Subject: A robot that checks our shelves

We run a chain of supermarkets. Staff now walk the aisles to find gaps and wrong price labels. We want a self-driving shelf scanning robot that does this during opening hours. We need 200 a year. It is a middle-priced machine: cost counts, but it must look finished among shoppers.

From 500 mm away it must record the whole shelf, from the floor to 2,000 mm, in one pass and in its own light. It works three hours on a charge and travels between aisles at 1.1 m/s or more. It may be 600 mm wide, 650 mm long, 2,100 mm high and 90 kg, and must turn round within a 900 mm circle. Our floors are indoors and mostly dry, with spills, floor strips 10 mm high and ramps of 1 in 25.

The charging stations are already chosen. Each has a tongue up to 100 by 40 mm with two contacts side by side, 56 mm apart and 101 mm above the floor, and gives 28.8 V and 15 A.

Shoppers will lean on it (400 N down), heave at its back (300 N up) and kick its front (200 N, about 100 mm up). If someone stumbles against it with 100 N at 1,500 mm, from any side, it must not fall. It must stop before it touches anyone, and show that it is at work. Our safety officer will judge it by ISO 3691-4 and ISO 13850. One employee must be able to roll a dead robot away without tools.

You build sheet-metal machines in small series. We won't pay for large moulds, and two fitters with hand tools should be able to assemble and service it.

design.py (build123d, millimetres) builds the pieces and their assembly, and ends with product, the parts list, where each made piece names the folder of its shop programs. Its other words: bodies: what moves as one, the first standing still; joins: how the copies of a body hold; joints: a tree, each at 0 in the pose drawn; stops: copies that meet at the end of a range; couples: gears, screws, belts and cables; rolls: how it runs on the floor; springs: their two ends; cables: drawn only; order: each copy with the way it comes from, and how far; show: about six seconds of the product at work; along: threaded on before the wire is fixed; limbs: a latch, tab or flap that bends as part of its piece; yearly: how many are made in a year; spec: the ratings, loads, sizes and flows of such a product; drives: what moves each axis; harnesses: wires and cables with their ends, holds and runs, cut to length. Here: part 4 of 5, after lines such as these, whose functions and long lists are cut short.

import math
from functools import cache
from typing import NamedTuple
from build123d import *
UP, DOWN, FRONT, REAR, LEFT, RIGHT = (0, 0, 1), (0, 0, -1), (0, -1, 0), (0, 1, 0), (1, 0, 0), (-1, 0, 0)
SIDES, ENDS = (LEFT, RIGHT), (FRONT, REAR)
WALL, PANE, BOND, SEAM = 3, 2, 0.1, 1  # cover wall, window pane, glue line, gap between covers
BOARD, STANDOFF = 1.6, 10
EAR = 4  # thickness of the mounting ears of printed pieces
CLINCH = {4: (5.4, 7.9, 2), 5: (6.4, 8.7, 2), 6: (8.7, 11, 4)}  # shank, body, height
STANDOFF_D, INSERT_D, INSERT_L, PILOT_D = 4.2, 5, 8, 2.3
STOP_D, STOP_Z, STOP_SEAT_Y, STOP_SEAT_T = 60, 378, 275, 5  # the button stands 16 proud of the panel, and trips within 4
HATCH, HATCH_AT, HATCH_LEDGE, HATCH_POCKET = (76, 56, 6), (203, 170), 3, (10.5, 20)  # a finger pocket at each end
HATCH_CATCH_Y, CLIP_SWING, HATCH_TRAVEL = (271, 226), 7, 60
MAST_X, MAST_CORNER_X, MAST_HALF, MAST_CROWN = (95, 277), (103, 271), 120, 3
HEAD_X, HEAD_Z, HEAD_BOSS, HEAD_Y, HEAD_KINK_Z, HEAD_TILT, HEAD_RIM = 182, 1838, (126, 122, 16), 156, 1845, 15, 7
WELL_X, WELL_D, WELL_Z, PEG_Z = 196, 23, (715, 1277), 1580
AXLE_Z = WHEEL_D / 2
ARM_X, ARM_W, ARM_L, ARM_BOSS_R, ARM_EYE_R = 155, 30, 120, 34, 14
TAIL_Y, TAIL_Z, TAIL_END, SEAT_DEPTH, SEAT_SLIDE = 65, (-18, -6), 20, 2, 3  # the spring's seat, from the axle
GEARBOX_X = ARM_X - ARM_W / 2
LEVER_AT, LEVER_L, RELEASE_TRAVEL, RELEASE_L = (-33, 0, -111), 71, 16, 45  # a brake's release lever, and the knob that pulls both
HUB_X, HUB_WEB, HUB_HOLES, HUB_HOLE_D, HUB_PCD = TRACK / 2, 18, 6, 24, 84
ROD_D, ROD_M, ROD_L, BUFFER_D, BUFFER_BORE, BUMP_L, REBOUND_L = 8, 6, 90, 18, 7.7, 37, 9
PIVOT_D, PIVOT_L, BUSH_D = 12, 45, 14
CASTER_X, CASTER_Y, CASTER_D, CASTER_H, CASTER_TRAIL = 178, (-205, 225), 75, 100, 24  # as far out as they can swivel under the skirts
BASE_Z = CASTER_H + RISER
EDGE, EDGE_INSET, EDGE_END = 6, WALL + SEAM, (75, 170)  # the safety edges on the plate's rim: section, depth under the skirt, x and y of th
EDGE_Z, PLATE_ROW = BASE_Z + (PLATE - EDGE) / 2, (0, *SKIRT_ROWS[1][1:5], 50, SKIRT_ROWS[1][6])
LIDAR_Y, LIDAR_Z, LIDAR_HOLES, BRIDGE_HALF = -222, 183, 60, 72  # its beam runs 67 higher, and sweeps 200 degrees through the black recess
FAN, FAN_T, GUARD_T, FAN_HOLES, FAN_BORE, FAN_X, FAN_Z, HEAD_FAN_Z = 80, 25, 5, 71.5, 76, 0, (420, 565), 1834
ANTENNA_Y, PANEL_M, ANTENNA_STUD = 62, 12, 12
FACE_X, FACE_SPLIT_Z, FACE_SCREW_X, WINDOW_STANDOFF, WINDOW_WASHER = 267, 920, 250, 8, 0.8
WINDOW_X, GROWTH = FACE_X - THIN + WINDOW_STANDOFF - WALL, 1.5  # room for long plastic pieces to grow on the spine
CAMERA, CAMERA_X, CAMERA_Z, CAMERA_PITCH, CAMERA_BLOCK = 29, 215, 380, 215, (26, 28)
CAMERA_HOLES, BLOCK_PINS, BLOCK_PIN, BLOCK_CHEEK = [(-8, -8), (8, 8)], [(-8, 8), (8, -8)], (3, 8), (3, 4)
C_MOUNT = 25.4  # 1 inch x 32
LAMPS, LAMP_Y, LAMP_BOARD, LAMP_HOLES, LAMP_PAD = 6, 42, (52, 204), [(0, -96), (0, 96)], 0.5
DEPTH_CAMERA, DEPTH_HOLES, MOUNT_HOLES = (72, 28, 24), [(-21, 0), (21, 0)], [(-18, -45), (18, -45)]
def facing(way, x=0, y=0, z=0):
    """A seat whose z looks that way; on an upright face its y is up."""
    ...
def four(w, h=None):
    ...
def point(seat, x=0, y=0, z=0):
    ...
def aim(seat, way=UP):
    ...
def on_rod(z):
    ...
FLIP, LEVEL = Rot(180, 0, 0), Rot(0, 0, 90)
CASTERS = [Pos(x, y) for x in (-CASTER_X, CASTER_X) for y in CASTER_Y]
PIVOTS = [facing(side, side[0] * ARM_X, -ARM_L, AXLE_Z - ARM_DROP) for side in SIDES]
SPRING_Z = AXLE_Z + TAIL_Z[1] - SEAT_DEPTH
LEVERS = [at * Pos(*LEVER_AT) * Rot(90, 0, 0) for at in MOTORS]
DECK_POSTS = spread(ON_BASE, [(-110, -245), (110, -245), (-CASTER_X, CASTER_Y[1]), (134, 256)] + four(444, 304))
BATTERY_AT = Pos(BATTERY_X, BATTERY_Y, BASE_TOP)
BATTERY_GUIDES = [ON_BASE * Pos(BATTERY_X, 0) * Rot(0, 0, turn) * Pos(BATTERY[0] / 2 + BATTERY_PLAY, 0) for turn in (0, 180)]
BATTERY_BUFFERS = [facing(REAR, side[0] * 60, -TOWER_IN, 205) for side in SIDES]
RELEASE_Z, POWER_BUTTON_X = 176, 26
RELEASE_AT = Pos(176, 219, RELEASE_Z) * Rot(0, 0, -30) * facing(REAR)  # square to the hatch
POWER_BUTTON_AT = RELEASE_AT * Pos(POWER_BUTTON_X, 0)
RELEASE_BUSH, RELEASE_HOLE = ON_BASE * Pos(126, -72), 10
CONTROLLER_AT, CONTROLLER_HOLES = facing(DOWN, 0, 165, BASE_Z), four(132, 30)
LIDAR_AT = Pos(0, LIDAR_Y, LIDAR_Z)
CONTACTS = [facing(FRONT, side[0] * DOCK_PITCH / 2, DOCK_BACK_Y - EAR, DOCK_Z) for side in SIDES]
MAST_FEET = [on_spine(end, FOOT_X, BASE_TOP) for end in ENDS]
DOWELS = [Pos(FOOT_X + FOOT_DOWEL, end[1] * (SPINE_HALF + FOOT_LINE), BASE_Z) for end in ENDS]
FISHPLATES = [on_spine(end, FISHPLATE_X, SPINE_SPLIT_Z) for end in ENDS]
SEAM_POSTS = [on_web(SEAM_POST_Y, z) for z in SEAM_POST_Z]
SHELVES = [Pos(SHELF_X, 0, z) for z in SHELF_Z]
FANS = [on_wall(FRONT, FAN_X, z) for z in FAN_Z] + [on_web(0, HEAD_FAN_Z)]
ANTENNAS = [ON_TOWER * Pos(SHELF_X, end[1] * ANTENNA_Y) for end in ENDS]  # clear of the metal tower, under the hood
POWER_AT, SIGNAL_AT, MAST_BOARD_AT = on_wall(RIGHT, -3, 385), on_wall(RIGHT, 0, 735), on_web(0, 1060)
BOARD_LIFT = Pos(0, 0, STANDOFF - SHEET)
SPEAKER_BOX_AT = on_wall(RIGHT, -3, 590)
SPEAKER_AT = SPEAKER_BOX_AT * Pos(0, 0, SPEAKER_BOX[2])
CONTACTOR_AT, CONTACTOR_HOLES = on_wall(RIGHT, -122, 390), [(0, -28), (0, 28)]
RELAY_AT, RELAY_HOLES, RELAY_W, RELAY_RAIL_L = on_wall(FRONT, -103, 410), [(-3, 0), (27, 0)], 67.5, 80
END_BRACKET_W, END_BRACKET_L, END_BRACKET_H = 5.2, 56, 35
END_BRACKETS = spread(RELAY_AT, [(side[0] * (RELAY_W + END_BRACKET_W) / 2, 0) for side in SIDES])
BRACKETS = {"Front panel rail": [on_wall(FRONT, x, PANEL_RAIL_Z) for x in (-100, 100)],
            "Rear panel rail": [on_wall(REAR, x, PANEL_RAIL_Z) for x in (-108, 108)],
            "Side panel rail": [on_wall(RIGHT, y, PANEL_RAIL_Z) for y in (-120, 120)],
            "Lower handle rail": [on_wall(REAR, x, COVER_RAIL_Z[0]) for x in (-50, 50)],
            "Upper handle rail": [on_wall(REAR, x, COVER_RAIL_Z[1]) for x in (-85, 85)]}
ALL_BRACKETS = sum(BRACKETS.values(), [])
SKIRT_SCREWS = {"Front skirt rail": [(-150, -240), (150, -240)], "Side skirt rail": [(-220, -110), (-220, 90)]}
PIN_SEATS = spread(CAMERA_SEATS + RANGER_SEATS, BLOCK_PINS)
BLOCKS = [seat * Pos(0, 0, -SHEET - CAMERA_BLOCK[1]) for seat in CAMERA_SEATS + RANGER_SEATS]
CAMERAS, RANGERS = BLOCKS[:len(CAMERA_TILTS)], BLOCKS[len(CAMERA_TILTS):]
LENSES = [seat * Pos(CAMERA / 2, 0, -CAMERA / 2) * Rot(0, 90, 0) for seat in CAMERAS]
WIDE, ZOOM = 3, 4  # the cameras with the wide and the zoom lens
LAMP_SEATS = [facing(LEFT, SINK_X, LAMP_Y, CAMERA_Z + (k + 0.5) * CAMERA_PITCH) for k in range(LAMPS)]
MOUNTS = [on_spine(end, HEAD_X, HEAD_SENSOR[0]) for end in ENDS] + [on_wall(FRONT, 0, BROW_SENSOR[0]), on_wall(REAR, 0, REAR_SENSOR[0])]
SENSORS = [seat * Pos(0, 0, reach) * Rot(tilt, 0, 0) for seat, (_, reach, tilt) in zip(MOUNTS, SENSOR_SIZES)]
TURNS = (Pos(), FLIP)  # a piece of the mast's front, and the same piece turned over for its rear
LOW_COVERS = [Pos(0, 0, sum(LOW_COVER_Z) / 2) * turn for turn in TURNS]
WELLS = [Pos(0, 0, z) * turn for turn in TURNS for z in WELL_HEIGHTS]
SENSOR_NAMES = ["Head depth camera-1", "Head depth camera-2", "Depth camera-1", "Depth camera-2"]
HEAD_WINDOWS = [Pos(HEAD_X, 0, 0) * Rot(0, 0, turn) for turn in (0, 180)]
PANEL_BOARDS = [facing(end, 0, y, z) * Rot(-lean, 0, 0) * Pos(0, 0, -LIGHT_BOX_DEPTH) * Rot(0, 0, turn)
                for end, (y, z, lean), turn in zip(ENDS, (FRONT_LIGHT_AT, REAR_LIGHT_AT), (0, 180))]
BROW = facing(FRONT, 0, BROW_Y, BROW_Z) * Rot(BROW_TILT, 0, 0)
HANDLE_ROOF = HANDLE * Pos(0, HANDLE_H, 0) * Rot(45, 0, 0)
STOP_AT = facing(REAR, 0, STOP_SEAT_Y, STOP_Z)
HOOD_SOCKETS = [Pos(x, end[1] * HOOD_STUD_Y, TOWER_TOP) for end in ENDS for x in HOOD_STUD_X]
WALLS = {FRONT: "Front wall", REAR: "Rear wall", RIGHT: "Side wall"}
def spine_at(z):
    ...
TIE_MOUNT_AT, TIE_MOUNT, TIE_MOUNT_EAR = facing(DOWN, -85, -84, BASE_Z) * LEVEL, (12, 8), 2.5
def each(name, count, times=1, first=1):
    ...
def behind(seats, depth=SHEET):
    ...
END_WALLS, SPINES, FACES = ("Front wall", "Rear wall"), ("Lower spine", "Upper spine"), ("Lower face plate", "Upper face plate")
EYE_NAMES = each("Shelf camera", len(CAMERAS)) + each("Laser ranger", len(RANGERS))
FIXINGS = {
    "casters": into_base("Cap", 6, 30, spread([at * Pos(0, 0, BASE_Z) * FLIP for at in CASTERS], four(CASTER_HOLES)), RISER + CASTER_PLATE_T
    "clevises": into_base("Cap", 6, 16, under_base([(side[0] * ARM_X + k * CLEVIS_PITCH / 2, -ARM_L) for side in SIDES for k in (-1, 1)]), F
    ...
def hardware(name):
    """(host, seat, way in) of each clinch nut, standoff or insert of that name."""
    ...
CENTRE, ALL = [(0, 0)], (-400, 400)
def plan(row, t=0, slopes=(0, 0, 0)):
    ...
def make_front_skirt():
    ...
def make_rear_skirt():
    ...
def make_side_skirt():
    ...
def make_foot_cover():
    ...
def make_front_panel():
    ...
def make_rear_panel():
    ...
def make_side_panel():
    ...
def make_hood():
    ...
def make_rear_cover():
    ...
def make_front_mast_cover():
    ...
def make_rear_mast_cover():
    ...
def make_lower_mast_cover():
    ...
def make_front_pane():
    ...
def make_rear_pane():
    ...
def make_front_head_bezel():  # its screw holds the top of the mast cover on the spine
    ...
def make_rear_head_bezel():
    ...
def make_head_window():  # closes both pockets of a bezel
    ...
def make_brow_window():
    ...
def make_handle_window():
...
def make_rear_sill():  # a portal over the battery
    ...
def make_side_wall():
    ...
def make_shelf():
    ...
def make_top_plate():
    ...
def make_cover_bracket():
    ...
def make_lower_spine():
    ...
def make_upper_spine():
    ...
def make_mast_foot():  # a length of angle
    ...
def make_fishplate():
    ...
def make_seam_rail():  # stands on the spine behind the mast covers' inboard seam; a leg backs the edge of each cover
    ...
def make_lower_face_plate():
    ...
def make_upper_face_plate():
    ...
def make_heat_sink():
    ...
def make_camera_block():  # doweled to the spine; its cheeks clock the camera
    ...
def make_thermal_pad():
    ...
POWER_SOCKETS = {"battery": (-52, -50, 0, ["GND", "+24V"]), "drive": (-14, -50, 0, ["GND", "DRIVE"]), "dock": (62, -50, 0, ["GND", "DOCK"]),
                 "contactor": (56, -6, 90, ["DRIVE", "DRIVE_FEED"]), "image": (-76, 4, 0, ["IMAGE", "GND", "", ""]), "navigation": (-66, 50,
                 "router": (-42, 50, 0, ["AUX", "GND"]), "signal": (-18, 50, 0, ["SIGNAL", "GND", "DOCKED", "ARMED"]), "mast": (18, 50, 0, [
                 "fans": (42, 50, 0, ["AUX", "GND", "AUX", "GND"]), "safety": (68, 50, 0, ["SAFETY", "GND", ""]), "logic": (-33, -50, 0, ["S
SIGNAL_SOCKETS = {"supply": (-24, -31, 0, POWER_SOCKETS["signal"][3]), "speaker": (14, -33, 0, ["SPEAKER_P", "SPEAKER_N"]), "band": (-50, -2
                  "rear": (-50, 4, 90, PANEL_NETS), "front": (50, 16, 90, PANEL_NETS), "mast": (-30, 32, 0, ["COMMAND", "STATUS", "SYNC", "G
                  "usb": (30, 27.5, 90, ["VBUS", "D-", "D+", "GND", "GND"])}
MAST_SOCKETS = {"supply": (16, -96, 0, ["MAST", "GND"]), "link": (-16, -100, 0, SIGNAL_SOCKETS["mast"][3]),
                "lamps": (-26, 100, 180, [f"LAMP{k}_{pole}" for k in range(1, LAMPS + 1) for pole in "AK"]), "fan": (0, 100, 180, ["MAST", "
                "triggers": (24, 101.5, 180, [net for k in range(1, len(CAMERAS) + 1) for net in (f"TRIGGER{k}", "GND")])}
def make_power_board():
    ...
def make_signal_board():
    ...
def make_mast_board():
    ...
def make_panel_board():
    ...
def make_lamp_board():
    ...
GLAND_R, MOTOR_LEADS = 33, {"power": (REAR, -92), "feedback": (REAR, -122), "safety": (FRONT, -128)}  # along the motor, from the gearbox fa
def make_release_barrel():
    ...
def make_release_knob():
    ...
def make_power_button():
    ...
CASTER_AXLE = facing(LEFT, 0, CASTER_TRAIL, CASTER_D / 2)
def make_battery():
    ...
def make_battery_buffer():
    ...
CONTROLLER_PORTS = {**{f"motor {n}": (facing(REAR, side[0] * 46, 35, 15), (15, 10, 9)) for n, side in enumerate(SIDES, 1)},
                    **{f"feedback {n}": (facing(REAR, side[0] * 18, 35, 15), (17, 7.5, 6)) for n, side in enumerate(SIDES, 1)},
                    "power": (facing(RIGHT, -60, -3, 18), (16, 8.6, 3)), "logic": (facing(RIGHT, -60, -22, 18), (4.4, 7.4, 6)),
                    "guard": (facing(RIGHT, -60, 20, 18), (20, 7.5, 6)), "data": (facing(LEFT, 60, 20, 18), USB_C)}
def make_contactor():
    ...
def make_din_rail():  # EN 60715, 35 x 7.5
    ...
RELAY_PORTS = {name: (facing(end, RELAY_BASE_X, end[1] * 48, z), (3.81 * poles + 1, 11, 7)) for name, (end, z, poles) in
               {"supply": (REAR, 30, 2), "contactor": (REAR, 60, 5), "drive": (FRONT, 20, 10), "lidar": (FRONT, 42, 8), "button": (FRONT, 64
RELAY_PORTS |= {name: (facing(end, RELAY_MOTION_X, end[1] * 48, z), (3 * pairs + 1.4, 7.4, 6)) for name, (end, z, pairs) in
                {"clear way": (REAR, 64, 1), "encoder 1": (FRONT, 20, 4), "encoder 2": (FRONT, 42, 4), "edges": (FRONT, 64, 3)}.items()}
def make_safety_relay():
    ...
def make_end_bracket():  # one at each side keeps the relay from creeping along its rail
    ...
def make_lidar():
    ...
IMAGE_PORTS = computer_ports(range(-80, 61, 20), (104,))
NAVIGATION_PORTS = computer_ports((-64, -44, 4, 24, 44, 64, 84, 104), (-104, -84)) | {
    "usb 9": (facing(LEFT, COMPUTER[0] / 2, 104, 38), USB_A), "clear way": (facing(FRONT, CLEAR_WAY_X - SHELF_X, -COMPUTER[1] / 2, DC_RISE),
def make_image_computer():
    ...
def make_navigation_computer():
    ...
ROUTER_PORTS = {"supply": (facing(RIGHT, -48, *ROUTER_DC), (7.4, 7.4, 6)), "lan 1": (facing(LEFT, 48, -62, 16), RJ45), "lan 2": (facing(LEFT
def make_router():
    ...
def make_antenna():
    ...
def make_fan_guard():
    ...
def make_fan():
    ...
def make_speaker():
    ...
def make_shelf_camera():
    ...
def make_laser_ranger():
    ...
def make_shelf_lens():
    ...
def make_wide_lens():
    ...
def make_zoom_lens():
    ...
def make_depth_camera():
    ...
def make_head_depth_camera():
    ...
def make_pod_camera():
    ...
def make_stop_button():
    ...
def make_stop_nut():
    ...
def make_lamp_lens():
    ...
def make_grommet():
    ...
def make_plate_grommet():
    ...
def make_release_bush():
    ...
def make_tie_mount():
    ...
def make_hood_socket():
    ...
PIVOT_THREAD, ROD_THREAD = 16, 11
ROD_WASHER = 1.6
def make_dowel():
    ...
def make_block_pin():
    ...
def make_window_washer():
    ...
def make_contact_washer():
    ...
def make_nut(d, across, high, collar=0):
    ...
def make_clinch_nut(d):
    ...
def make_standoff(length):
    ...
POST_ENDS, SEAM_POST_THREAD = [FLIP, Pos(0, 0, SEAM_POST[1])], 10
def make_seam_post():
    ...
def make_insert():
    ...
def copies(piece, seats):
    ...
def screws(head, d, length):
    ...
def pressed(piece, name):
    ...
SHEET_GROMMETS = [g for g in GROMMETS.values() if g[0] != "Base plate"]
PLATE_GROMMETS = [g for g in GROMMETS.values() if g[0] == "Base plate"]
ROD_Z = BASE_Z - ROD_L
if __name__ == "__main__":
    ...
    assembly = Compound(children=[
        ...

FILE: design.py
        *copies(make_dock_contact(), CONTACTS),  # Dock contact
        *copies(make_contact_washer(), [at * FLIP for at in behind(CONTACTS, EAR)]),  # Contact washer
        *copies(make_nut(6, 10, NUT_M6), behind(LUG_SEATS, NUT_M6)),  # Contact nut
        *copies(make_nut(6, 10, NUT_M6, 1.8), behind(LUG_SEATS, -LUG_T)),  # Lug nut
        make_lidar_bridge(),  # Lidar bridge-1
        LIDAR_AT * make_lidar(),  # Lidar-1
        *copies(make_battery_guide(), BATTERY_GUIDES),  # Battery guide
        *copies(make_battery_buffer(), BATTERY_BUFFERS),  # Battery buffer
        BATTERY_AT * make_battery(),  # Battery-1
        make_battery_strap(),  # Battery strap-1
        RELEASE_AT * make_service_bracket(),  # Service bracket-1
        RELEASE_AT * make_release_barrel(),  # Release barrel-1
        RELEASE_AT * make_release_knob(),  # Release knob-1
        POWER_BUTTON_AT * make_power_button(),  # Power button-1
        *copies(make_nut(PANEL_M, 15, 3), [at * FLIP for at in behind([RELEASE_AT, POWER_BUTTON_AT])]),  # Service nut
        RELEASE_BUSH * make_release_bush(),  # Release bush-1
        TIE_MOUNT_AT * make_tie_mount(),  # Tie mount-1
        make_skirt_bracket(),  # Skirt bracket-1
        *copies(make_deck_post(), DECK_POSTS),  # Deck post
        make_deck(),  # Deck-1
        make_front_right_trim(),  # Front right trim-1
        make_front_left_trim(),  # Front left trim-1
        make_rear_right_trim(),  # Rear right trim-1
        make_rear_left_trim(),  # Rear left trim-1
        make_roof_plate(),  # Roof plate-1
        make_light_band(),  # Light band-1
        make_led_strip(),  # LED strip-1

        make_front_wall(),  # Front wall-1
        make_rear_sill(),  # Rear sill-1
        make_rear_wall(),  # Rear wall-1
        make_side_wall(),  # Side wall-1
        *copies(make_shelf(), SHELVES),  # Shelf
        make_top_plate(),  # Top plate-1
        SHELVES[0] * make_image_computer(),  # Image computer-1
        SHELVES[1] * make_navigation_computer(),  # Navigation computer-1
        SHELVES[2] * make_router(),  # Router-1
        *copies(make_antenna(), ANTENNAS),  # Antenna
        *copies(make_nut(PANEL_M, 17, 4), [at * FLIP for at in behind(ANTENNAS)]),  # Antenna nut
        *copies(make_fan(), FANS),  # Fan
        *copies(make_fan_guard(), behind(FANS[:2], -FAN_T)),  # Fan guard
        make_intake_duct(),  # Intake duct-1
        make_fan_shroud(),  # Fan shroud-1
        POWER_AT * BOARD_LIFT * make_power_board(),  # Power board-1
        SIGNAL_AT * BOARD_LIFT * make_signal_board(),  # Signal board-1
        SPEAKER_BOX_AT * make_speaker_box(),  # Speaker box-1
        SPEAKER_AT * make_speaker(),  # Speaker-1
        CONTACTOR_AT * make_contactor(),  # Contactor-1
        RELAY_AT * make_din_rail(),  # DIN rail-1
        RELAY_AT * make_safety_relay(),  # Safety relay-1
        *copies(make_end_bracket(), END_BRACKETS),  # End bracket
        *copies(make_cover_bracket(), ALL_BRACKETS),  # Cover bracket
        *copies(make_head_mount(), MOUNTS[:2]),  # Head mount
        MOUNTS[2] * make_brow_mount(),  # Brow mount-1
        MOUNTS[3] * make_handle_mount(),  # Handle mount-1
        *copies(make_head_depth_camera(), SENSORS[:2]),  # Head depth camera
        *copies(make_depth_camera(), SENSORS[2:]),  # Depth camera
        *copies(make_hood_socket(), HOOD_SOCKETS),  # Hood socket
        *copies(make_grommet(), [seat for _, seat in SHEET_GROMMETS]),  # Grommet
        *copies(make_plate_grommet(), [seat for _, seat in PLATE_GROMMETS]),  # Plate grommet

        make_lower_spine(),  # Lower spine-1
        make_upper_spine(),  # Upper spine-1
        *copies(make_fishplate(), FISHPLATES),  # Fishplate
        *copies(make_mast_foot(), MAST_FEET),  # Mast foot
        *copies(make_dowel(), DOWELS),  # Dowel
        *copies(make_seam_post(), SEAM_POSTS),  # Seam post
        make_seam_rail(),  # Seam rail-1
        make_lower_face_plate(),  # Lower face plate-1
        make_upper_face_plate(),  # Upper face plate-1
        MAST_BOARD_AT * BOARD_LIFT * make_mast_board(),  # Mast board-1
        *copies(make_camera_block(), BLOCKS),  # Camera block
        *copies(make_block_pin(), behind(PIN_SEATS, BLOCK_PIN[1] - 0.5)),  # Block pin
        *copies(make_shelf_camera(), CAMERAS),  # Shelf camera
        *copies(make_shelf_lens(), [at for k, at in enumerate(LENSES) if k not in (WIDE, ZOOM)]),  # Shelf lens
        LENSES[WIDE] * make_wide_lens(),  # Wide lens-1
        LENSES[ZOOM] * make_zoom_lens(),  # Zoom lens-1
        *copies(make_laser_ranger(), RANGERS),  # Laser ranger
        make_heat_sink(),  # Heat sink-1
        *copies(make_thermal_pad(), LAMP_SEATS),  # Thermal pad
        *copies(make_lamp_board(), behind(LAMP_SEATS, -LAMP_PAD)),  # Lamp board
        *copies(make_lamp_lens(), behind(LAMP_SEATS, -LAMP_PAD - BOARD)),  # Lamp lens
        make_camera_pod(),  # Camera pod-1
        POD_AXIS * make_pod_camera(),  # Pod camera-1
        make_light_baffle(),  # Light baffle-1
        make_scan_window(),  # Scan window-1
        *copies(make_window_washer(), behind(FIXINGS["scan window"].seats, FACE_X - WINDOW_X - WALL)),  # Window washer

        make_front_mast_cover(),  # Front mast cover-1
        make_rear_mast_cover(),  # Rear mast cover-1
        *copies(make_lower_mast_cover(), LOW_COVERS),  # Lower mast cover
        *copies(make_head_window(), HEAD_WINDOWS),  # Head window
        Pos(HEAD_X, 0, 0) * make_front_head_bezel(),  # Front head bezel-1
        Pos(HEAD_X, 0, 0) * make_rear_head_bezel(),  # Rear head bezel-1
        *copies(make_screw_well(), WELLS),  # Screw well
        *copies(make_cover_peg(), [Pos(0, 0, PEG_Z) * turn for turn in TURNS]),  # Cover peg
        facing(REAR, WELL_X, MAST_HALF, WELL_Z[1]) * make_well_cap(),  # Well cap-1
        make_foot_cover(),  # Foot cover-1
        make_foot_cover_rail(),  # Foot cover rail-1
        make_front_skirt(),  # Front skirt-1
        make_front_skirt_rail(),  # Front skirt rail-1
        make_rear_skirt(),  # Rear skirt-1
        make_rear_skirt_rail(),  # Rear skirt rail-1
        make_rear_foot_rail(),  # Rear foot rail-1
        make_hatch_frame(),  # Hatch frame-1
        make_breaker_hatch(),  # Breaker hatch-1
        make_side_skirt(),  # Side skirt-1
        make_side_skirt_rail(),  # Side skirt rail-1
        make_front_panel(),  # Front panel-1
        make_front_panel_rail(),  # Front panel rail-1
        make_front_peg_rail(),  # Front peg rail-1
        BROW * make_brow_window(),  # Brow window-1
        make_rear_panel(),  # Rear panel-1
        make_rear_panel_rail(),  # Rear panel rail-1
        make_rear_peg_rail(),  # Rear peg rail-1
        make_rear_pane(),  # Rear pane-1
        PANEL_BOARDS[1] * make_rear_light_box(),  # Rear light box-1
        make_stop_bezel(),  # Stop bezel-1
        STOP_AT * make_stop_button(),  # Stop button-1
        STOP_AT * Pos(0, 0, -STOP_SEAT_T) * FLIP * make_stop_nut(),  # Stop nut-1
        make_side_panel(),  # Side panel-1
        make_side_panel_rail(),  # Side panel rail-1
        make_side_peg_rail(),  # Side peg rail-1
        make_rear_cover(),  # Rear cover-1
        make_lower_handle_rail(),  # Lower handle rail-1
        make_upper_handle_rail(),  # Upper handle rail-1
        HANDLE_ROOF * make_handle_window(),  # Handle window-1
        make_hood(),  # Hood-1
        make_front_hood_rail(),  # Front hood rail-1
        make_rear_hood_rail(),  # Rear hood rail-1
        make_front_pane(),  # Front pane-1
        PANEL_BOARDS[0] * make_front_light_box(),  # Front light box-1
        *copies(make_panel_board(), behind(PANEL_BOARDS, BOARD)),  # Panel board

        *screws("Button", 3, 8),  # Button screw M3x8
        *screws("Button", 3, 10),  # Button screw M3x10
        *screws("Button", 4, 8),  # Button screw M4x8
        *screws("Button", 4, 10),  # Button screw M4x10
        *screws("Button", 5, 8),  # Button screw M5x8
        *screws("Button", 5, 10),  # Button screw M5x10
        *screws("Button", 6, 12),  # Button screw M6x12
        *screws("Cap", 3, 35),  # Cap screw M3x35
        *screws("Cap", 4, 10),  # Cap screw M4x10
        *screws("Cap", 4, 30),  # Cap screw M4x30
        *screws("Cap", 4, 35),  # Cap screw M4x35
        *screws("Cap", 4, 45),  # Cap screw M4x45
        *screws("Cap", 5, 70),  # Cap screw M5x70
        *screws("Cap", 6, 16),  # Cap screw M6x16
        *screws("Cap", 6, 20),  # Cap screw M6x20
        *screws("Cap", 6, 30),  # Cap screw M6x30
        *screws("Cap", 8, 16),  # Cap screw M8x16
        *screws("Tapping", 2.9, 9.5),  # Tapping screw 2.9x9.5
        *pressed(make_clinch_nut(4), "Clinch nut M4"),  # Clinch nut M4
        *pressed(make_clinch_nut(5), "Clinch nut M5"),  # Clinch nut M5
        *pressed(make_clinch_nut(6), "Clinch nut M6"),  # Clinch nut M6
        *pressed(make_standoff(STANDOFF), "Standoff M3"),  # Standoff M3
        *pressed(make_standoff(WINDOW_STANDOFF), "Short standoff M3"),  # Short standoff M3
        *pressed(make_insert(), "Insert M4"),  # Insert M4
    ])


# ================================================================ parts list
WHITE, BLUE, BLACK, GLOW = "#e6e6e3 plastic", "#12409c plastic", "#141416 plastic", "#2fb4ff plastic"


def made(material, finish, *names):
    return {name: {"folder": name.lower().replace(" ", "_"), "material": material, "finish": finish} for name in names}


def bought(what, material, finish, grams, threads=()):
    return {"bought": what, "material": material, "finish": finish, "grams": grams, **({"threads": list(threads)} if threads else {})}


PITCH = {3: 0.5, 4: 0.7, 5: 0.8, 6: 1, 8: 1.25, 10: 1.5, PANEL_M: 1, 22: 1, C_MOUNT: 0.794}


def threads(seats, d, z0, z1, male=False):
    seats = [s if isinstance(s, Location) else Pos(*s) for s in seats]
    return [{"male": male, "d": d, "pitch": PITCH[d], "from": point(s, z=z0), "to": point(s, z=z1)} for s in seats]


GEARMOTOR = ("flat outer-rotor brushless motor 60 mm 24 V 150 W 3300 rpm, built onto a two-stage planetary gearhead 20:1 without adapter, "
             "spring-applied brake 0.5 Nm with release lever and its microswitch, Hall sensors, 1024-line encoder and a separate sine-cosine safety encoder")
RELEASE = "twist-lock pull control with Bowden cable, stroke 16, M12 panel barrel"
CASTER = "swivel castor 75 mm, polyurethane wheel on sealed bearings, double ball race, 75 kg"
STOP_BUTTON = "latching emergency stop switch 22 mm with red 40 mm mushroom head, released by its key, two direct-opening NC contacts 24 V 3 A"
EDGES = ("Left safety edge", "Right safety edge", "Rear safety edge")

TRIMS = ("Front right trim", "Front left trim", "Rear right trim", "Rear left trim")
RAILS = (*SKIRT_SCREWS, *BRACKETS, "Rear skirt rail", "Rear foot rail", "Foot cover rail", "Front peg rail", "Rear peg rail", "Side peg rail", "Front hood rail", "Rear hood rail")
STANDARD = {"Cap": "ISO4762 M", "Button": "ISO7380 M", "Tapping": "TAPPING "}
HARDWARE = {**{f"Clinch nut M{d}": f"CLINCH M{d}" for d in CLINCH}, "Standoff M3": f"STANDOFF M3x{STANDOFF}",
            "Short standoff M3": f"STANDOFF M3x{WINDOW_STANDOFF}", "Insert M4": f"INSERT M4x{INSERT_L}"}
PIECES = {
    **made("ABS", BLUE, "Front skirt", "Rear skirt", "Side skirt"),
    **made("ABS", WHITE, "Front panel", "Rear panel", "Side panel", "Hood", "Rear cover", "Front mast cover", "Rear mast cover", "Lower mast cover", "Foot cover"),
    **made("ABS", BLACK, "Screw well", "Front head bezel", "Rear head bezel"),
    **made("acrylic", GLOW, "Front pane", "Rear pane", "Light band"),
    **made("acrylic", BLACK, "Head window", "Brow window", "Handle window"),  # passes infrared
    **made("acrylic", "clear", "Scan window"),
    **made("PA12", BLACK, *TRIMS, "Dock liner", "Cover peg", "Speaker box", "Head mount", "Brow mount", "Handle mount", "Hatch frame", "Fan shroud", "Skid shoe"),
    **made("PA12", WHITE, *RAILS, "Front light box", "Rear light box", "Camera pod"),
    **made("PA12", BLUE, "Breaker hatch"),
    **made("PA12", "#f2c200 plastic", "Stop bezel"),  # the yellow ground behind the red button
    **made("mild steel S235", "zinc steel", "Base plate", "Caster riser", "Bearing cap", "Wheel washer"),
    **made("mild steel S235", "black paint", "Counterweight", "Tip skid"),
    **made("structural steel S355", "zinc steel", "Cover bracket", "Service bracket", "Battery strap"),
    **made("aluminium 5052-H32", "aluminium", *WALLS.values(), *SPINES, "Rear sill", "Shelf", "Top plate", "Fishplate", "Lidar bridge", "Battery guide", "Intake duct",
           "Skirt bracket", "Seam rail"),
    **made("aluminium 5052-H32", "black paint", "Deck", "Roof plate", "Belly pan", *FACES),
    **made("aluminium 6061-T6", "aluminium", "Swing arm", "Pivot clevis", "Bearing housing", "Wheel hub", "Mast foot", "Camera block", "Deck post"),
    **made("aluminium 6063-T6", "aluminium", "Heat sink"),
    **made("steel C45", "blackened steel", "Axle", "Axle spacer"),
    **made("brass C360", "nickel", "Dock contact"),
    **made("spring steel", "blackened steel", "Drive spring"),
    **made("TPU", "dark grey plastic", "Tread"),
    **made("foam", "black rubber", "Light baffle"),
    **made("silicone", "grey rubber", "Thermal pad"),
    **made("FR4", "red paint", "Power board", "Signal board", "Mast board"),  # the colour of each board is its solder mask
    **made("FR4", "white paint", "Panel board", "Lamp board"),
    "Gearmotor": bought(GEARMOTOR, "steel", "black paint", 1900, threads(GEARBOX_HOLES, 5, 0, -10)),
    "Gearmotor shaft": bought(GEARMOTOR, "steel", "steel", 60),
    "Brake lever": bought(GEARMOTOR, "steel", "zinc steel", 22),
    "Release barrel": bought(RELEASE, "steel", "zinc steel", 30, threads(CENTRE, PANEL_M, 0, -14, True)),
    "Release knob": bought(RELEASE, "steel", "#c0281e plastic", 25),
    "Release bush": bought("cable grommet 10 x 6 for 6.4 mm plate", "rubber EPDM", "black rubber", 1),
    "Power button": bought("momentary push button switch 12 mm, 24 V 0.1 A, with lead", "steel", "steel", 10, threads(CENTRE, PANEL_M, 0, -12, True)),
    "Service nut": bought("thin panel nut M12 x 1", "steel", "zinc steel", 2, threads(CENTRE, PANEL_M, 0, 3)),
    "Caster plate": bought(CASTER, "steel", "zinc steel", 150),
    "Caster fork": bought(CASTER, "steel", "zinc steel", 150),
    "Caster wheel": bought(CASTER, "PA6", "dark grey plastic", 110),
    "Bearing outer ring": {"bought": "BEARING 6004"},
    "Bearing inner ring": {"bought": "BEARING 6004"},
    "Pivot bush": bought("flanged wrapped bronze bush ISO 3547 12 x 14 x 12, PTFE-lined", "phosphor bronze", "bronze", 5),
    "Pivot screw": bought("shoulder screw ISO 7379 12 x 45, M10", "steel", "blackened steel", 65, threads(CENTRE, 10, -PIVOT_L, -PIVOT_L - PIVOT_THREAD, True)),
    "Guide rod": bought("shoulder screw ISO 7379 8 x 90, M6", "steel", "blackened steel", 42, threads(CENTRE, 6, -ROD_L, -ROD_L - ROD_THREAD, True)),
    "Rod washer": {"bought": "ISO7089 M8"},
    "Contact washer": bought("wide washer ISO 7093 M6", "steel", "zinc steel", 3),
    "Contact nut": {"bought": "ISO4032 M6"},
    "Lug nut": {"bought": "ISO7040 M6"},
    "Rod lock nut": {"bought": "ISO4035 M6"},
    "Dowel": {"bought": "ISO2338 6x16"},
    "Block pin": {"bought": "ISO2338 3x8"},
    "Window washer": bought("wide washer ISO 7093 M3", "steel", "blackened steel", 0.4),
    "Battery buffer": bought("rubber buffer 20 x 30 with a bonded steel M5 insert", "rubber NR", "black rubber", 16, threads(CENTRE, 5, 0, 8)),
    "Wheel key": bought("parallel key DIN 6885 A 6 x 6 x 14", "steel C45", "steel", 4),
    "Bump buffer": bought("hollow polyurethane rubber spring 18 x 7.7 x 37, 80 Shore A, 100 N/mm", "TPU", "black rubber", 9),
    "Rebound buffer": bought("hollow rubber buffer 18 x 7.7 x 9", "rubber NR", "black rubber", 2),
    "Battery": bought("LiFePO4 battery pack 25.6 V 50 Ah in a flat steel case, SB50 socket, with BMS protection, fuse, thermistor, coulomb counter, USB and on-off input",
                      "steel", "dark grey paint", 12000),
    "Breaker": bought("switchable circuit breaker 48 V DC 30 A, surface mount", "PA6-GF30 V0", BLACK, 110),
    "Terminal boot": bought("push-on insulating boot for an M6 stud and its ring lug", "rubber EPDM", "black rubber", 3),
    "Contactor": bought("DC contactor 48 V 50 A, coil 24 V 3 W with suppressor, mirror contact", "PA6-GF30 V0", BLACK, 140),
    "Motor controller": bought("dual brushless motor controller 24 V 2 x 20 A, with logic supply, safe-stop input, brake outputs and USB", "aluminium", "black paint", 420),
    "Safety relay": bought("configurable two-channel safety relay 24 V 7 W, PL e, with speed monitor for two axes of two encoders each, inputs for 8k2 safety edges, "
                           "pulse-tested outputs and contactor feedback, DIN rail", "PA6 V0", "#e3b505 plastic", 440),
    "DIN rail": bought(f"DIN rail EN 60715 35 x 7.5, {RELAY_RAIL_L} long", "steel", "zinc steel", 27),
    "End bracket": bought(f"snap-on end bracket with steel claw for a 35 mm DIN rail, {END_BRACKET_W} wide", "PA6", "grey plastic", 5),
    **{name: bought(f"miniature safety edge ISO 13856-2, 6 x 6 x {length}, self-adhesive, bend radius 30, trips at 25 N and 1 mm, 24 V 10 mA, with 8k2 end resistor and lead",
                    "TPE", "black rubber", grams) for name, length, grams in zip(EDGES, (260, 260, 640), (10, 10, 24))},
    "Seam post": bought("hexagon spacer M4 x 30, 7 across flats, tapped at both ends", "steel", "zinc steel", 8, threads(POST_ENDS, 4, 0, -SEAM_POST_THREAD)),
    "Lidar": bought("safety lidar sensor 24 V 6 W, 270 degrees, four switched field sets, OSSD lead and Ethernet", "aluminium", BLACK, 500, threads(four(LIDAR_HOLES), 4, 0, 9)),
    "Image computer": bought("embedded GPU computer 24 V 120 W with 2 TB solid-state storage", "aluminium", "dark grey paint", 3200),
    "Navigation computer": bought("embedded computer 24 V 45 W with solid-state storage and an isolated digital output", "aluminium", "dark grey paint", 1900),
    "Router": bought("Wi-Fi and LTE router 24 V 7 W with two SMA sockets", "aluminium", "black paint", 450),
    "Antenna": bought("stud-mount puck antenna 0.7 to 6 GHz, with SMA lead", "ABS", BLACK, 45, threads(CENTRE, PANEL_M, 0, -ANTENNA_STUD, True)),
    "Antenna nut": bought("serrated panel nut M12 x 1", "steel", "zinc steel", 4, threads(CENTRE, PANEL_M, 0, 4)),
    "Fan guard": bought("finger guard 80 x 80", "PA6", BLACK, 11),
    "Fan": bought("fan 80 x 25, 24 V 2 W", "PBT-GF30", BLACK, 85),
    "Speaker": bought("loudspeaker 66 mm, 8 ohm 3 W", "steel", "dark grey paint", 130),
    "Shelf camera": bought("USB 3 camera 29 x 29, 12 MP 1/1.7 inch, C-mount, trigger input, 5 V 3 W", "aluminium", "dark grey paint", 45,
                           threads(CAMERA_HOLES, 3, 0, -6) + threads([facing(LEFT, CAMERA / 2, 0, -CAMERA / 2)], C_MOUNT, 0, -4.5)),
    **{name: bought(f"C-mount lens {focal}", "aluminium", "black paint", grams, threads(CENTRE, C_MOUNT, 0, -4, True))
       for name, focal, grams in (("Shelf lens", "8 mm", 55), ("Wide lens", "4.5 mm", 85), ("Zoom lens", "16 to 35 mm", 90))},
    "Laser ranger": bought("solid-state lidar depth sensor, field 90 x 30 degrees, 0.1 to 4 m, USB, 5 V 2.5 W", "aluminium", "black paint", 60, threads(CAMERA_HOLES, 3, 0, -6)),
    "Depth camera": bought("USB 3 depth camera, 5 V 2.5 W", "aluminium", "black paint", 70, threads(DEPTH_HOLES, 3, 0, 6)),
    "Head depth camera": bought("USB 3 time-of-flight depth camera with two optics, 5 V 3 W", "aluminium", "black paint", 110, threads(DEPTH_HOLES, 3, 0, 6)),
    "Pod camera": bought("bullet camera 19 mm, wide angle, with USB lead, 5 V 1 W", "aluminium", "black paint", 25),
    "Lamp lens": bought("linear LED lens 180 x 30, 40 degrees", "acrylic", "clear", 95),
    "LED strip": bought("addressable RGB LED strip 8 mm, 5 V 7 W, self-adhesive, with a lead at its input end", "PVC", "white plastic", 50),
    "Stop button": bought(STOP_BUTTON, "PA6", "#c0281e plastic", 40, threads(CENTRE, 22, -4, -15, True)),
    "Stop nut": bought("panel nut M22 x 1", "PA6", BLACK, 2, threads(CENTRE, 22, 0, 6)),
    "Well cap": bought("ribbed push-in cap for an 18 mm hole", "LDPE", WHITE, 2),
    "Grommet": bought("cable grommet 25 x 20 for 2.3 mm sheet", "rubber EPDM", "black rubber", 2),
    "Plate grommet": bought("cable grommet 25 x 20 for 6.4 mm plate", "rubber EPDM", "black rubber", 3),
    "Tie mount": bought("screw-on cable tie mount for M4", "PA6", BLACK, 1),
    "Hood socket": bought("soft grommet 14 x 6 for a 7 mm ball stud, pull-out 20 N", "rubber EPDM", "black rubber", 1),
    # Every machine screw is bought with a nylon locking patch, which its standard's name leaves out
    **{f.screw: {"bought": f"{STANDARD[f.head]}{f.d}x{f.length}", "finish": "blackened steel"} for f in FIXINGS.values()},
    **{name: {"bought": size} for name, size in HARDWARE.items()},
}

# ================================================================ order of assembly and joins
SCREWED, PRESSED, JOINS = {}, {}, []  # screws by fixing; pressed-in hardware by host and way in
for key, fixing in FIXINGS.items():
    SCREWED[key] = each(fixing.screw, len(fixing.seats), first=1 + sum(len(SCREWED[k]) for k in SCREWED if FIXINGS[k].screw == fixing.screw))
for name in HARDWARE:
    for n, (host, _, way) in enumerate(hardware(name), 1):
        PRESSED.setdefault(host, {}).setdefault(way, []).append(f"{name}-{n}")
        JOINS.append([f"{name}-{n}", host, "press"])  # nuts and standoffs are clinched, and the knurled inserts are set with heat
for name, holes in (("Grommet", SHEET_GROMMETS), ("Plate grommet", PLATE_GROMMETS), ("Release bush", [("Base plate", RELEASE_BUSH)]),
                    ("Hood socket", [("Top plate", at) for at in HOOD_SOCKETS])):
    for n, (host, at) in enumerate(holes, 1):
        PRESSED.setdefault(host + "-1", {}).setdefault(aim(at), []).append(f"{name}-{n}")
        JOINS.append([f"{name}-{n}", host + "-1", "snap"])


def put(names, way=None, travel=40):
    step = {"put": [names] if isinstance(names, str) else list(names)}
    if isinstance(way, list):
        return {**step, "path": way}
    return {**step, "from": list(way), "travel": travel} if way else step


def screw_in(*keys, only=None):
    """One step for each direction in these sets of screws, or only for that one."""
    steps = []
    for key in keys:
        ways = [aim(seat) for seat in FIXINGS[key].seats]
        steps += [put([name for name, w in zip(SCREWED[key], ways) if w == way], way, FIXINGS[key].length + 2) for way in dict.fromkeys(ways) if only in (None, way)]
    return steps


def prepared(copy):
    """A piece with its nuts, standoffs, inserts and grommets."""
    return [put(copy)] + [put(names, way, 12) for way, names in PRESSED.get(copy, {}).items()]


def unit(name, steps, way=None, travel=40):
    """Built aside, then put on as one."""
    return [{"group": name, "steps": steps}, put("@" + name, way, travel)]


def fitted(copy, way=None, travel=40):
    return unit(copy.lower().replace("-", " "), prepared(copy), way, travel) if copy in PRESSED else [put(copy, way, travel)]


def bonded(cover, way, *fittings, travel=30):
    """Glues these pieces into a cover."""
    JOINS.extend([fitting, cover, "glue"] for fitting in fittings)
    return [step for fitting in fittings for step in fitted(fitting, way, travel)]


def drive(n):
    out, inward = SIDES[n - 1], SIDES[2 - n]
    rings = lambda k: [f"Bearing inner ring-{k}", f"Bearing outer ring-{k}"]
    JOINS.extend([[f"Tread-{n}", f"Wheel hub-{n}", "overmould"], [f"Bump buffer-{n}", f"Guide rod-{n}", "press"], [f"Rebound buffer-{n}", f"Guide rod-{n}", "press"]])
    for k in (2 * n - 1, 2 * n):
        JOINS.extend([[f"Pivot bush-{k}", f"Swing arm-{n}", "press"], [rings(k)[0], f"Axle-{n}", "press"]])
    spindle = unit(f"spindle {n}", [put(f"Axle-{n}"), put(rings(2 * n - 1), out, 60), put(rings(2 * n), out, 60)], out, 60)
    return [
        put(f"Bump buffer-{n}", DOWN), put(f"Drive spring-{n}", DOWN, 60),
        *unit(f"drive {n}", [
            put(f"Swing arm-{n}"), put(f"Pivot bush-{2 * n - 1}", out), put(f"Pivot bush-{2 * n}", inward),
            put([f"Gearmotor-{n}", f"Gearmotor shaft-{n}", f"Brake lever-{n}"], inward), put(f"Bearing housing-{n}", out), *spindle, put(f"Bearing cap-{n}", out), *screw_in(f"drive {n}"),
            put(f"Axle spacer-{n}", out), put(f"Wheel key-{n}", UP, 20), *unit(f"wheel {n}", [put(f"Wheel hub-{n}"), {**put(f"Tread-{n}"), "in_place": "poured"}], out, 50),
            put(f"Wheel washer-{n}", out), *screw_in(f"wheel {n}")], DOWN, 120),
        put(f"Pivot screw-{n}", out, 70),
        *unit(f"guide rod {n}", [put(f"Guide rod-{n}"), put(f"Rod washer-{n}", UP, 110), put(f"Rebound buffer-{n}", UP, 110)], DOWN, 110), put(f"Rod lock nut-{n}", UP)]


def sensor(n, mount):
    steps = [put(mount), put(SENSOR_NAMES[n - 1], aim(SENSORS[n - 1])), *screw_in(f"sensor {n}")]
    return [*unit(f"depth camera {n}", steps, aim(MOUNTS[n - 1])), *screw_in(f"mount {n}")]


def shelf(n, device):
    return unit(f"shelf {n}", [*prepared(f"Shelf-{n}"), put(device, UP), *screw_in(f"shelf {n}")], REAR, 340)


def brackets(way):
    return [step for n, at in enumerate(ALL_BRACKETS, 1) if aim(at) == way for step in fitted(f"Cover bracket-{n}", way)] + screw_in(f"{WALLS[way]} brackets")


def mast_cover(k, name):
    end, inward = ENDS[k], ENDS[1 - k]
    low, bezel = f"Lower mast cover-{k + 1}", name.replace("mast cover", "head bezel-1")
    return [*unit(f"lower mast cover {k + 1}", [put(low), *bonded(low, inward, *each("Screw well", 2, first=4 * k + 1))], lifted_out(end, 18, 80)),
            *unit(name.lower(), [put(name + "-1"), *bonded(name + "-1", inward, *each("Screw well", 2, first=4 * k + 3), f"Cover peg-{k + 1}", bezel, travel=170),
                                 *bonded(bezel, inward, f"Head window-{k + 1}", travel=170)], end, 170)]


def lifted_out(way, lift=9, travel=200):
    """Off its pegs, then away."""
    return [[0, 0, lift], [v * travel for v in way]]


def cover(name, way, rails, screws, *fittings, more=()):
    """The frame is the bonding jig: the rails are fixed to it first, and the cover is shimmed to its seams and bonded onto them. From then on they come off with it."""
    inward = tuple(-v for v in way)
    JOINS.extend([rail + "-1", name + "-1", "glue"] for rail in rails)
    shell = unit(name.lower(), [put(name + "-1"), *bonded(name + "-1", inward, *[f + "-1" for f in fittings], travel=200), *more], way, 200) if fittings else [put(name + "-1", way, 200)]
    return [*[step for rail, lift in rails.items() for step in fitted(rail + "-1", lifted_out(way, lift))], *screw_in(*screws), *shell]


def panel(name, way, *fittings, more=()):
    return cover(f"{name} panel", way, {f"{name} peg rail": 9, f"{name} panel rail": 2}, [f"{name} panel rail"], *fittings, more=more)


def eye(n, name):
    """A block is pressed onto the spine by its first dowel, and the second enters its slot; the camera then slides in between the cheeks."""
    holder, dowels = f"Camera block-{n}", each("Block pin", 2, first=2 * n - 1)
    JOINS.extend([pin, holder, "press"] for pin in dowels)
    JOINS.append([dowels[0], spine_at(BLOCKS[n - 1].position.Z) + "-1", "press"])
    return [*unit(f"camera block {n}", [put(holder), put(dowels, FRONT, 12)], [[0, 6, 0], [70, 0, 0]]), put(name, aim(BLOCKS[n - 1], LEFT), 70), *screw_in(name)]


LENS_NAMES = each("Shelf lens", len(CAMERAS) - 2) + ["Wide lens-1", "Zoom lens-1"]
MAST = [
    *fitted("Lower spine-1"), *fitted("Upper spine-1", UP), put("Fishplate-1", FRONT), put("Fishplate-2", REAR), *screw_in("fishplates"),
    put("Mast foot-1", FRONT), put("Mast foot-2", REAR), *screw_in("mast feet"), put(each("Seam post", len(SEAM_POSTS)), RIGHT), *screw_in("seam posts"),
    *unit("camera pod", [*prepared("Camera pod-1"), *bonded("Camera pod-1", aim(POD_AXIS), "Pod camera-1", travel=45)], RIGHT), *screw_in("pod"),
    put("Fan-3", RIGHT), put("Fan shroud-1", RIGHT), *screw_in("head fan"), put("Mast board-1", RIGHT), *screw_in("mast board"),
    *[step for n, name in enumerate(EYE_NAMES, 1) for step in eye(n, name)],
    *[put(name, aim(at)) for name, at in zip(LENS_NAMES, [at for k, at in enumerate(LENSES) if k not in (WIDE, ZOOM)] + [LENSES[WIDE], LENSES[ZOOM]])],
    *unit("lamp bar", [put("Heat sink-1"), put(each("Thermal pad", LAMPS), LEFT), put(each("Lamp board", LAMPS), LEFT), put(each("Lamp lens", LAMPS), LEFT), *screw_in("lamps")],
          [[0, -8, 0], [70, 0, 0]]), *screw_in("heat sink"),
    *sensor(1, "Head mount-1"), *sensor(2, "Head mount-2")]
JOINS.extend([copy, "DIN rail-1", "snap"] for copy in ("Safety relay-1", *each("End bracket", 2)))
JOINS.extend([boot, "Breaker-1", "press"] for boot in each("Terminal boot", 2))
JOINS.extend([f"{'Front' if n < 3 else 'Rear'} hood rail-1", f"Hood socket-{n}", "snap"] for n in range(1, 5))
JOINS.append(["Well cap-1", f"Screw well-{len(WELLS)}", "press"])
HOOD_RAILS = ["Front hood rail-1", "Rear hood rail-1"]
ORDER = [
    *prepared("Base plate-1"), put(each("Dowel", 2), UP),
    put(each("Deck post", len(DECK_POSTS)), UP), put("Counterweight-1", UP), *screw_in("deck posts", "counterweight"),
    put(each("Caster riser", 4), DOWN), *[put([f"Caster {part}-{n}" for part in ("plate", "fork", "wheel")], DOWN) for n in range(1, 5)], *screw_in("casters"),
    put(each("Pivot clevis", 2), DOWN), *screw_in("clevises"),
    *drive(1), *drive(2), put(each("Battery guide", 2), UP), *fitted("Skirt bracket-1", DOWN),
    *unit("tip skid", [put("Tip skid-1"), put("Skid shoe-1", DOWN), *screw_in("skid shoe")], LEFT), *screw_in("battery guides", "skirt bracket", "tip skid"),
    *[step for name, end in zip(EDGES, (FRONT, FRONT, REAR)) for step in bonded("Base plate-1", end, name + "-1")],
    put(["Motor controller-1", "Tie mount-1"], DOWN), put("Breaker-1", UP), *screw_in("tie mount", "controller", "breaker"),
    *unit("dock socket", [put("Dock liner-1"), put(each("Dock contact", 2), FRONT, 80),
                          put(each("Contact washer", 2), REAR, 20), put(each("Contact nut", 2), REAR, 20), put(each("Lug nut", 2), REAR, 20)], DOWN, 60), *screw_in("dock"),
    *unit("lidar", [put("Lidar bridge-1"), put("Lidar-1", UP), *screw_in("lidar")], UP, 130), *screw_in("lidar bridge"),
    *unit("deck", [*prepared("Deck-1"),
                   *unit("service controls", [*prepared("Service bracket-1"), put(["Release barrel-1", "Release knob-1"], aim(RELEASE_AT), 60), put("Power button-1", aim(RELEASE_AT)),
                                              put(each("Service nut", 2), aim(RELEASE_AT, DOWN), 60)], DOWN), *screw_in("service bracket")], UP, 140),
    *screw_in("deck"), put([name + "-1" for name in TRIMS], UP, 120), put("Roof plate-1", UP, 100), *screw_in("trim"),
    *unit("mast", MAST, UP, 220), *screw_in("mast"),
    *unit("light band", [put("Light band-1"), *bonded("Light band-1", UP, "LED strip-1")], lifted_out(RIGHT, 100, 200)), *screw_in("band"),
    *unit("front wall", [*prepared("Front wall-1"), put(each("Fan", 2), FRONT), put(each("Fan guard", 2), FRONT), put("DIN rail-1", FRONT), *screw_in("fans", "relay"),
                         put(each("Battery buffer", 2), REAR), *screw_in("battery buffers"),
                         put("Safety relay-1", FRONT), put(each("End bracket", 2), FRONT), *brackets(FRONT), *sensor(3, "Brow mount-1")], UP, 220),
    *fitted("Rear sill-1", UP, 220), *screw_in("tower"), put("Battery-1", REAR, 450), put("Battery strap-1", REAR, 150), *screw_in("battery strap"),
    *shelf(1, "Image computer-1"), *shelf(2, "Navigation computer-1"), *shelf(3, "Router-1"), *screw_in("shelves", only=FRONT),
    put("Intake duct-1", lifted_out(FRONT, 17)), *screw_in("duct"),
    *unit("top plate", [*prepared("Top plate-1"), put(each("Antenna", 2), UP), put(each("Antenna nut", 2), DOWN)], lifted_out(RIGHT, 35, 300)),
    *screw_in("top plate", only=FRONT), *screw_in("mast tie"),
    *unit("side wall", [*prepared("Side wall-1"), put(["Power board-1", "Signal board-1", "Contactor-1"], RIGHT), *screw_in("power board", "signal board", "contactor"),
                        *unit("speaker", [put("Speaker box-1"), put("Speaker-1", RIGHT), *screw_in("speaker")], RIGHT), *screw_in("speaker box"), *brackets(RIGHT)],
          [[-30, 0, 0], [0, 0, 200]]), *screw_in("side wall", only=FRONT), *screw_in("sill"),
    put(each("Terminal boot", 2), lifted_out(LEFT, 14, 90)),
    *unit("rear wall", [*prepared("Rear wall-1"), *brackets(REAR), *sensor(4, "Handle mount-1")], [[0, 30, 0], [0, 0, 200]]),
    *screw_in("shelves", "top plate", "side wall", only=REAR),
    put("Belly pan-1", DOWN, 100), *screw_in("belly pan"),
    *fitted("Lower face plate-1", LEFT), *fitted("Upper face plate-1", LEFT), *screw_in("face plates"),
    *unit("scan window", [put("Scan window-1"), *bonded("Scan window-1", RIGHT, "Light baffle-1")], LEFT),
    put(each("Window washer", len(SCREWED["scan window"])), LEFT), *screw_in("scan window"),
    put("Seam rail-1", RIGHT), *screw_in("seam rail"),
    *mast_cover(0, "Front mast cover"), *mast_cover(1, "Rear mast cover"), *screw_in("wells", "head"), put("Well cap-1", REAR),
    *cover("Foot cover", LEFT, {"Foot cover rail": -2}, ["foot cover"]),
    *cover("Side skirt", RIGHT, {"Side skirt rail": -2}, ["Side skirt rail"]), *cover("Front skirt", FRONT, {"Front skirt rail": -2}, ["Front skirt rail"]),
    *cover("Rear skirt", REAR, {"Rear skirt rail": -6, "Rear foot rail": -6}, ["rear skirt"], "Hatch frame"), put("Breaker hatch-1", REAR, HATCH_TRAVEL),
    *panel("Side", RIGHT), *panel("Front", FRONT, "Brow window"),
    *panel("Rear", REAR, "Rear pane", "Rear light box", "Stop bezel",
           more=[put("Panel board-2", FRONT, 150), *screw_in("panel board 2"), put("Stop button-1", REAR, 70), put("Stop nut-1", FRONT, 150)]),
    *cover("Rear cover", REAR, {"Lower handle rail": 2, "Upper handle rail": 2}, ["Lower handle rail", "Upper handle rail"], "Handle window"),
    put(HOOD_RAILS, UP),
    *unit("hood", [put("Hood-1"), *bonded("Hood-1", aim(PANEL_BOARDS[0], DOWN), "Front pane-1", "Front light box-1", travel=450),
                   put("Panel board-1", aim(PANEL_BOARDS[0], DOWN), 450), *screw_in("panel board 1")], lifted_out(RIGHT, 300, 500)),
]
JOINS.extend([name, "Hood-1", "glue"] for name in HOOD_RAILS)
JOINS.extend([pin, "Base plate-1", "press"] for pin in each("Dowel", 2))

# ================================================================ motion
NAMES = ("left", "right")
BODIES, JOINTS, STOPS, SPRINGS = {"frame": ["Base plate-1"], "release knob": ["Release knob-1"]}, [], [], []
BUFFER_ARM = ARM_L + TAIL_Y + BUFFER_D / 2
BUMP = round(math.degrees((BASE_Z - BUMP_L - SPRING_Z) / BUFFER_ARM), 1)
REBOUND = round(math.degrees((ROD_Z + ROD_WASHER + REBOUND_L - AXLE_Z - TAIL_Z[0]) / BUFFER_ARM), 1)
for n, (side, name) in enumerate(zip(SIDES, NAMES), 1):
    arm, wheel, pair = f"{name} arm", f"{name} wheel", 2 * n - 1
    BODIES[arm] = ([f"{p}-{n}" for p in ("Swing arm", "Gearmotor", "Bearing housing", "Bearing cap")] + each("Pivot bush", 2, first=pair)
                   + each("Bearing outer ring", 2, first=pair) + SCREWED[f"drive {n}"])
    BODIES[wheel] = ([f"{p}-{n}" for p in ("Axle", "Gearmotor shaft", "Axle spacer", "Wheel key", "Wheel hub", "Tread", "Wheel washer")]
                     + each("Bearing inner ring", 2, first=pair) + SCREWED[f"wheel {n}"])
    JOINTS += [{"name": f"{name} suspension", "type": "hinge", "on": "frame", "moves": arm, "at": point(PIVOTS[n - 1]), "axis": LEFT, "range": [REBOUND, BUMP]},  # rebound follows dips in the floor
               {"name": wheel, "type": "hinge", "on": arm, "moves": wheel, "at": [side[0] * HUB_X, 0, AXLE_Z], "axis": LEFT}]
    STOPS += [{"joint": f"{name} suspension", "at": at, "between": [f"Swing arm-{n}", f"{buffer} buffer-{n}"]} for at, buffer in ((REBOUND, "Rebound"), (BUMP, "Bump"))]
    SPRINGS.append({"copy": f"Drive spring-{n}", "from": [arm, point(on_rod(SPRING_Z)[n - 1])], "to": ["frame", point(on_rod(BASE_Z)[n - 1])]})
for n, at in enumerate(CASTERS, 1):
    BODIES[f"caster fork {n}"], BODIES[f"caster wheel {n}"] = [f"Caster fork-{n}"], [f"Caster wheel-{n}"]
    JOINTS += [{"name": f"swivel {n}", "type": "hinge", "on": "frame", "moves": f"caster fork {n}", "at": point(at, z=CASTER_H - 12), "axis": UP},
               {"name": f"caster {n}", "type": "hinge", "on": f"caster fork {n}", "moves": f"caster wheel {n}", "at": point(at * CASTER_AXLE), "axis": LEFT}]

# The knob's wire ends on the right brake's lever and its sheath on the left one's, so one pull of about 40 N opens both alike. A quarter turn locks it.
LEVER_SWING = round(math.degrees(RELEASE_TRAVEL / 2 / LEVER_L), 1)
JOINTS.append({"name": "brake release", "type": "slide", "on": "frame", "moves": "release knob", "at": point(RELEASE_AT), "axis": aim(RELEASE_AT),
               "range": [0, RELEASE_TRAVEL], "holds_by": ["Release barrel-1", "Release knob-1"], "after": {"hatch": HATCH_TRAVEL}})
STOPS += [{"joint": "brake release", "at": at, "between": ["Release knob-1", "Release barrel-1"]} for at in (0, RELEASE_TRAVEL)]
COUPLES = []
for n, (name, at) in enumerate(zip(NAMES, LEVERS), 1):
    lever = f"{name} brake lever"
    BODIES[lever] = [f"Brake lever-{n}"]
    JOINTS.append({"name": lever, "type": "hinge", "on": f"{name} arm", "moves": lever, "at": point(at), "axis": aim(at), "range": [0, LEVER_SWING]})
    COUPLES.append({"follows": lever, "drive": "brake release", "ratio": LEVER_SWING / RELEASE_TRAVEL, "cable": True})
RELEASE_WAY = [["frame", point(RELEASE_AT, z=-RELEASE_L), aim(RELEASE_AT, DOWN)], ["frame", [112, 70, RELEASE_Z], FRONT], ["frame", point(RELEASE_BUSH, -4, 50, 50), FRONT],
               ["frame", point(RELEASE_BUSH, z=3), DOWN], ["frame", point(RELEASE_BUSH, z=-10), DOWN], ["left brake lever", point(LEVERS[0], -LEVER_L, 5), RIGHT]]
BOWDEN = [{"d": 5, "finish": "black rubber", "through": RELEASE_WAY},
          {"d": 1.5, "finish": "steel", "through": [["release knob", point(RELEASE_AT, z=-36), aim(RELEASE_AT, DOWN)], *RELEASE_WAY,
                                                    ["right brake lever", point(LEVERS[1], -LEVER_L, 5), RIGHT]]}]

# Pinched by 7 degrees, the hatch's clips clear their catches by 0.4, and it pulls out to the rear.
CLIPS = [{"name": f"hatch clip {n}", "of": "Breaker hatch-1", "box": [[min(x - k, x + 8 * k), y - 10, POCKET_Z[0] + 1], [max(x - k, x + 8 * k), y + 13, POCKET_Z[1] - 1]],
          "at": [x + k, y - 10, HATCH_AT[1]], "axis": [0, 0, -k], "range": [0, CLIP_SWING]} for n, (x, y, k) in enumerate(HATCH_CATCHES, 1)]
BODIES["hatch"] = ["Breaker hatch-1"]
JOINTS.append({"name": "hatch", "type": "slide", "on": "frame", "moves": "hatch", "at": [HATCH_AT[0], HATCH_CATCH_Y[0], HATCH_AT[1]], "axis": REAR, "range": [0, HATCH_TRAVEL],
               "comes_out": True, "after": {clip["name"]: CLIP_SWING for clip in CLIPS}})
STOPS.append({"joint": "hatch", "at": 0, "between": ["Breaker hatch-1", "Hatch frame-1"]})


def springing(angle):
    return {f"{name} suspension": angle for name in NAMES}


# ================================================================ wiring
# +24V, 25.6 V, 30 A: battery, breaker, power board. Its fused branches:
#   DRIVE 20 A: through the contactor to the motor controller, which drives both motors and brakes and reads their Hall sensors and encoders
#   IMAGE 7.5 A and NAVIGATION 4 A: the computers, whose USB sockets feed cameras and rangers with 5 V
#   MAST 4 A: mast board (six lamp drivers of 0.5 A, seven camera triggers, head fan)
#   SIGNAL 2 A: signal board (5 V 3 A for light band, light panels and speaker amplifier)
#   AUX 2 A: router and tower fans
#   SAFETY 2 A: safety relay, lidar and the controller's logic
# DOCK, 28.8 V, 15 A: from the contacts through an ideal diode and a 20 A fuse into +24V. The dock feeds only while the navigation computer asks it to.
# The pack reports charge, current and temperature by USB. The power button wakes it, or has the computers shut down before it switches off.
# Stop circuit, two channels throughout; none of its outputs touches the power board or shares a plug with a supply:
#   Each wheel's speed reaches the relay twice: straight from the motor's safety encoder, which the relay feeds, and as the controller's copy of the other encoder.
#     If the two differ, or sine and cosine leave their circle, that is a fault.
#   The relay picks the lidar's field by speed and direction: 1.2 m at 1.3 m/s, 0.25 m when scanning, and the front corners when docking at 0.05 m/s,
#     backing or turning on the spot. No field is empty. Backing and turning it holds to 0.1 m/s at the wheels.
#   The depth cameras watch behind and below the beam: the navigation computer pulses CLEAR_WAY only while they see free floor in the direction of travel.
#   An entered field, a pressed safety edge or the end of those pulses drops RAMP: the motors brake, then STO1 and STO2 drop and the brakes close.
#     The contactor stays in, and START asks to move away.
#   The stop button, a brake lever off its microswitch, overspeed or a fault also open both poles of the contactor's coil, so the robot can't drive with a brake released.
#     The contactor's mirror contact must have closed before a restart.
def on_board(copy, table, name, keyed=None):
    return {"board": copy, "ref": f"J{list(table).index(name) + 1}", **({"keyed": keyed} if keyed else {})}


def on_unit(copy, by, seat, **more):
    return {"on": copy, "by": by, "at": point(seat), "out": aim(seat), "row": aim(seat, LEFT), **more}


def on_stud(copy, size, seat, out):
    return {"on": copy, "by": f"ring M{size}", "at": point(seat), "out": out, "row": aim(seat)}


def power(name):  # each small socket is of another kind or size
    return on_board("Power board-1", POWER_SOCKETS, name, "housings of different colours" if name in ("battery", "dock", "drive", "contactor") else None)


def signal(name):
    return on_board("Signal board-1", SIGNAL_SOCKETS, name, "labelled; both have the same pins" if name in ("front", "rear") else None)


def mast(name):
    return on_board("Mast board-1", MAST_SOCKETS, name)


def gland(n, lead):
    end, z = MOTOR_LEADS[lead]
    return on_unit(f"Gearmotor-{n}", "lead", facing(end, SIDES[n - 1][0] * (GEARBOX_X + z), end[1] * GLAND_R, AXLE_Z), pitch=1.4)


def edge_lead(name, *near):
    """It leaves the top of the strip, near one end."""
    middle = plan((EDGE_Z + EDGE, *PLATE_ROW[1:]), EDGE_INSET + EDGE / 2).wire()
    return on_unit(name + "-1", "lead", Pos(middle.closest_points((*near, EDGE_Z + EDGE))[0]))


def plugs_of(copy, seat, ports):
    return lambda port, by: on_unit(copy, by, seat * ports[port][0], keyed="labelled")


image = plugs_of("Image computer-1", SHELVES[0], IMAGE_PORTS)
navigation = plugs_of("Navigation computer-1", SHELVES[1], NAVIGATION_PORTS)
router = plugs_of("Router-1", SHELVES[2], ROUTER_PORTS)

controller = plugs_of("Motor controller-1", CONTROLLER_AT, CONTROLLER_PORTS)
relay = plugs_of("Safety relay-1", RELAY_AT, RELAY_PORTS)
USB, ETHERNET, COAX = {"kind": "USB cable", "d": 4, "amps": 0.6}, {"kind": "Cat6", "d": 4.2}, {"kind": "coax", "d": 2.8}
HARNESSES = []
# Free lengths from each end or tie to the next, in the order of the runs; those along a lane are worked out.
FREE_LENGTHS = {
    "Battery": [210, 285, 195, 240], "Power button": [75], "Drive supply": [220, 230, 95, 155, 145], "Drive guard": [145, 110, 275], "Contactor": [120, 130],
    "Contactor coil": [170, 60], "Safety supply and fans": [130, 145, 95, 70, 135, 90], "Stop button": [160, 125, 210], "Lidar lead": [100, 255],
    "Dock": [170, 125, 130, 215], "Motor left": [115], "Feedback left": [115], "Motor right": [115], "Feedback right": [115], "Supply image": [115],
    "Safety encoders and brake switches": [140, 115, 255, 145, 165], "Safety edges": [85, 110, 85, 100, 100, 180, 130, 190], "Clear way": [155],
    "Supply navigation": [195], "Upper supply": [100, 115, 130, 95], "Mast feed": [130, 255, 150, 130, 175, 180], "Speaker": [115],
    "Light band": [105, 190, 155, 175], "Light panel front": [90, 100, 300], "Light panel rear": [90, 190, 240],
    "Lamps": [140, 110, 150, 150, 150, 150, 160, 160], "Triggers": [140, 110, 155, 160, 160, 160, 110, 105, 120], "Head fan": [70, 150, 38],
    "Camera data": [115, 110, 110, 110, 110, 100, 170, 165, 165, 170, 175, 185], "Head data": [225, 205, 145, 160, 240, 240, 240, 245],
    "Lowest camera": [120], "Low ranger": [175], "Brow camera": [235, 195], "Rear camera": [540], "Signal data": [205, 395],
    "Base data": [270, 195, 155, 165], "Lidar data": [195, 135], "Navigation network": [230], "Image network": [395], "Wireless antenna": [105], "Cellular antenna": [105],
}
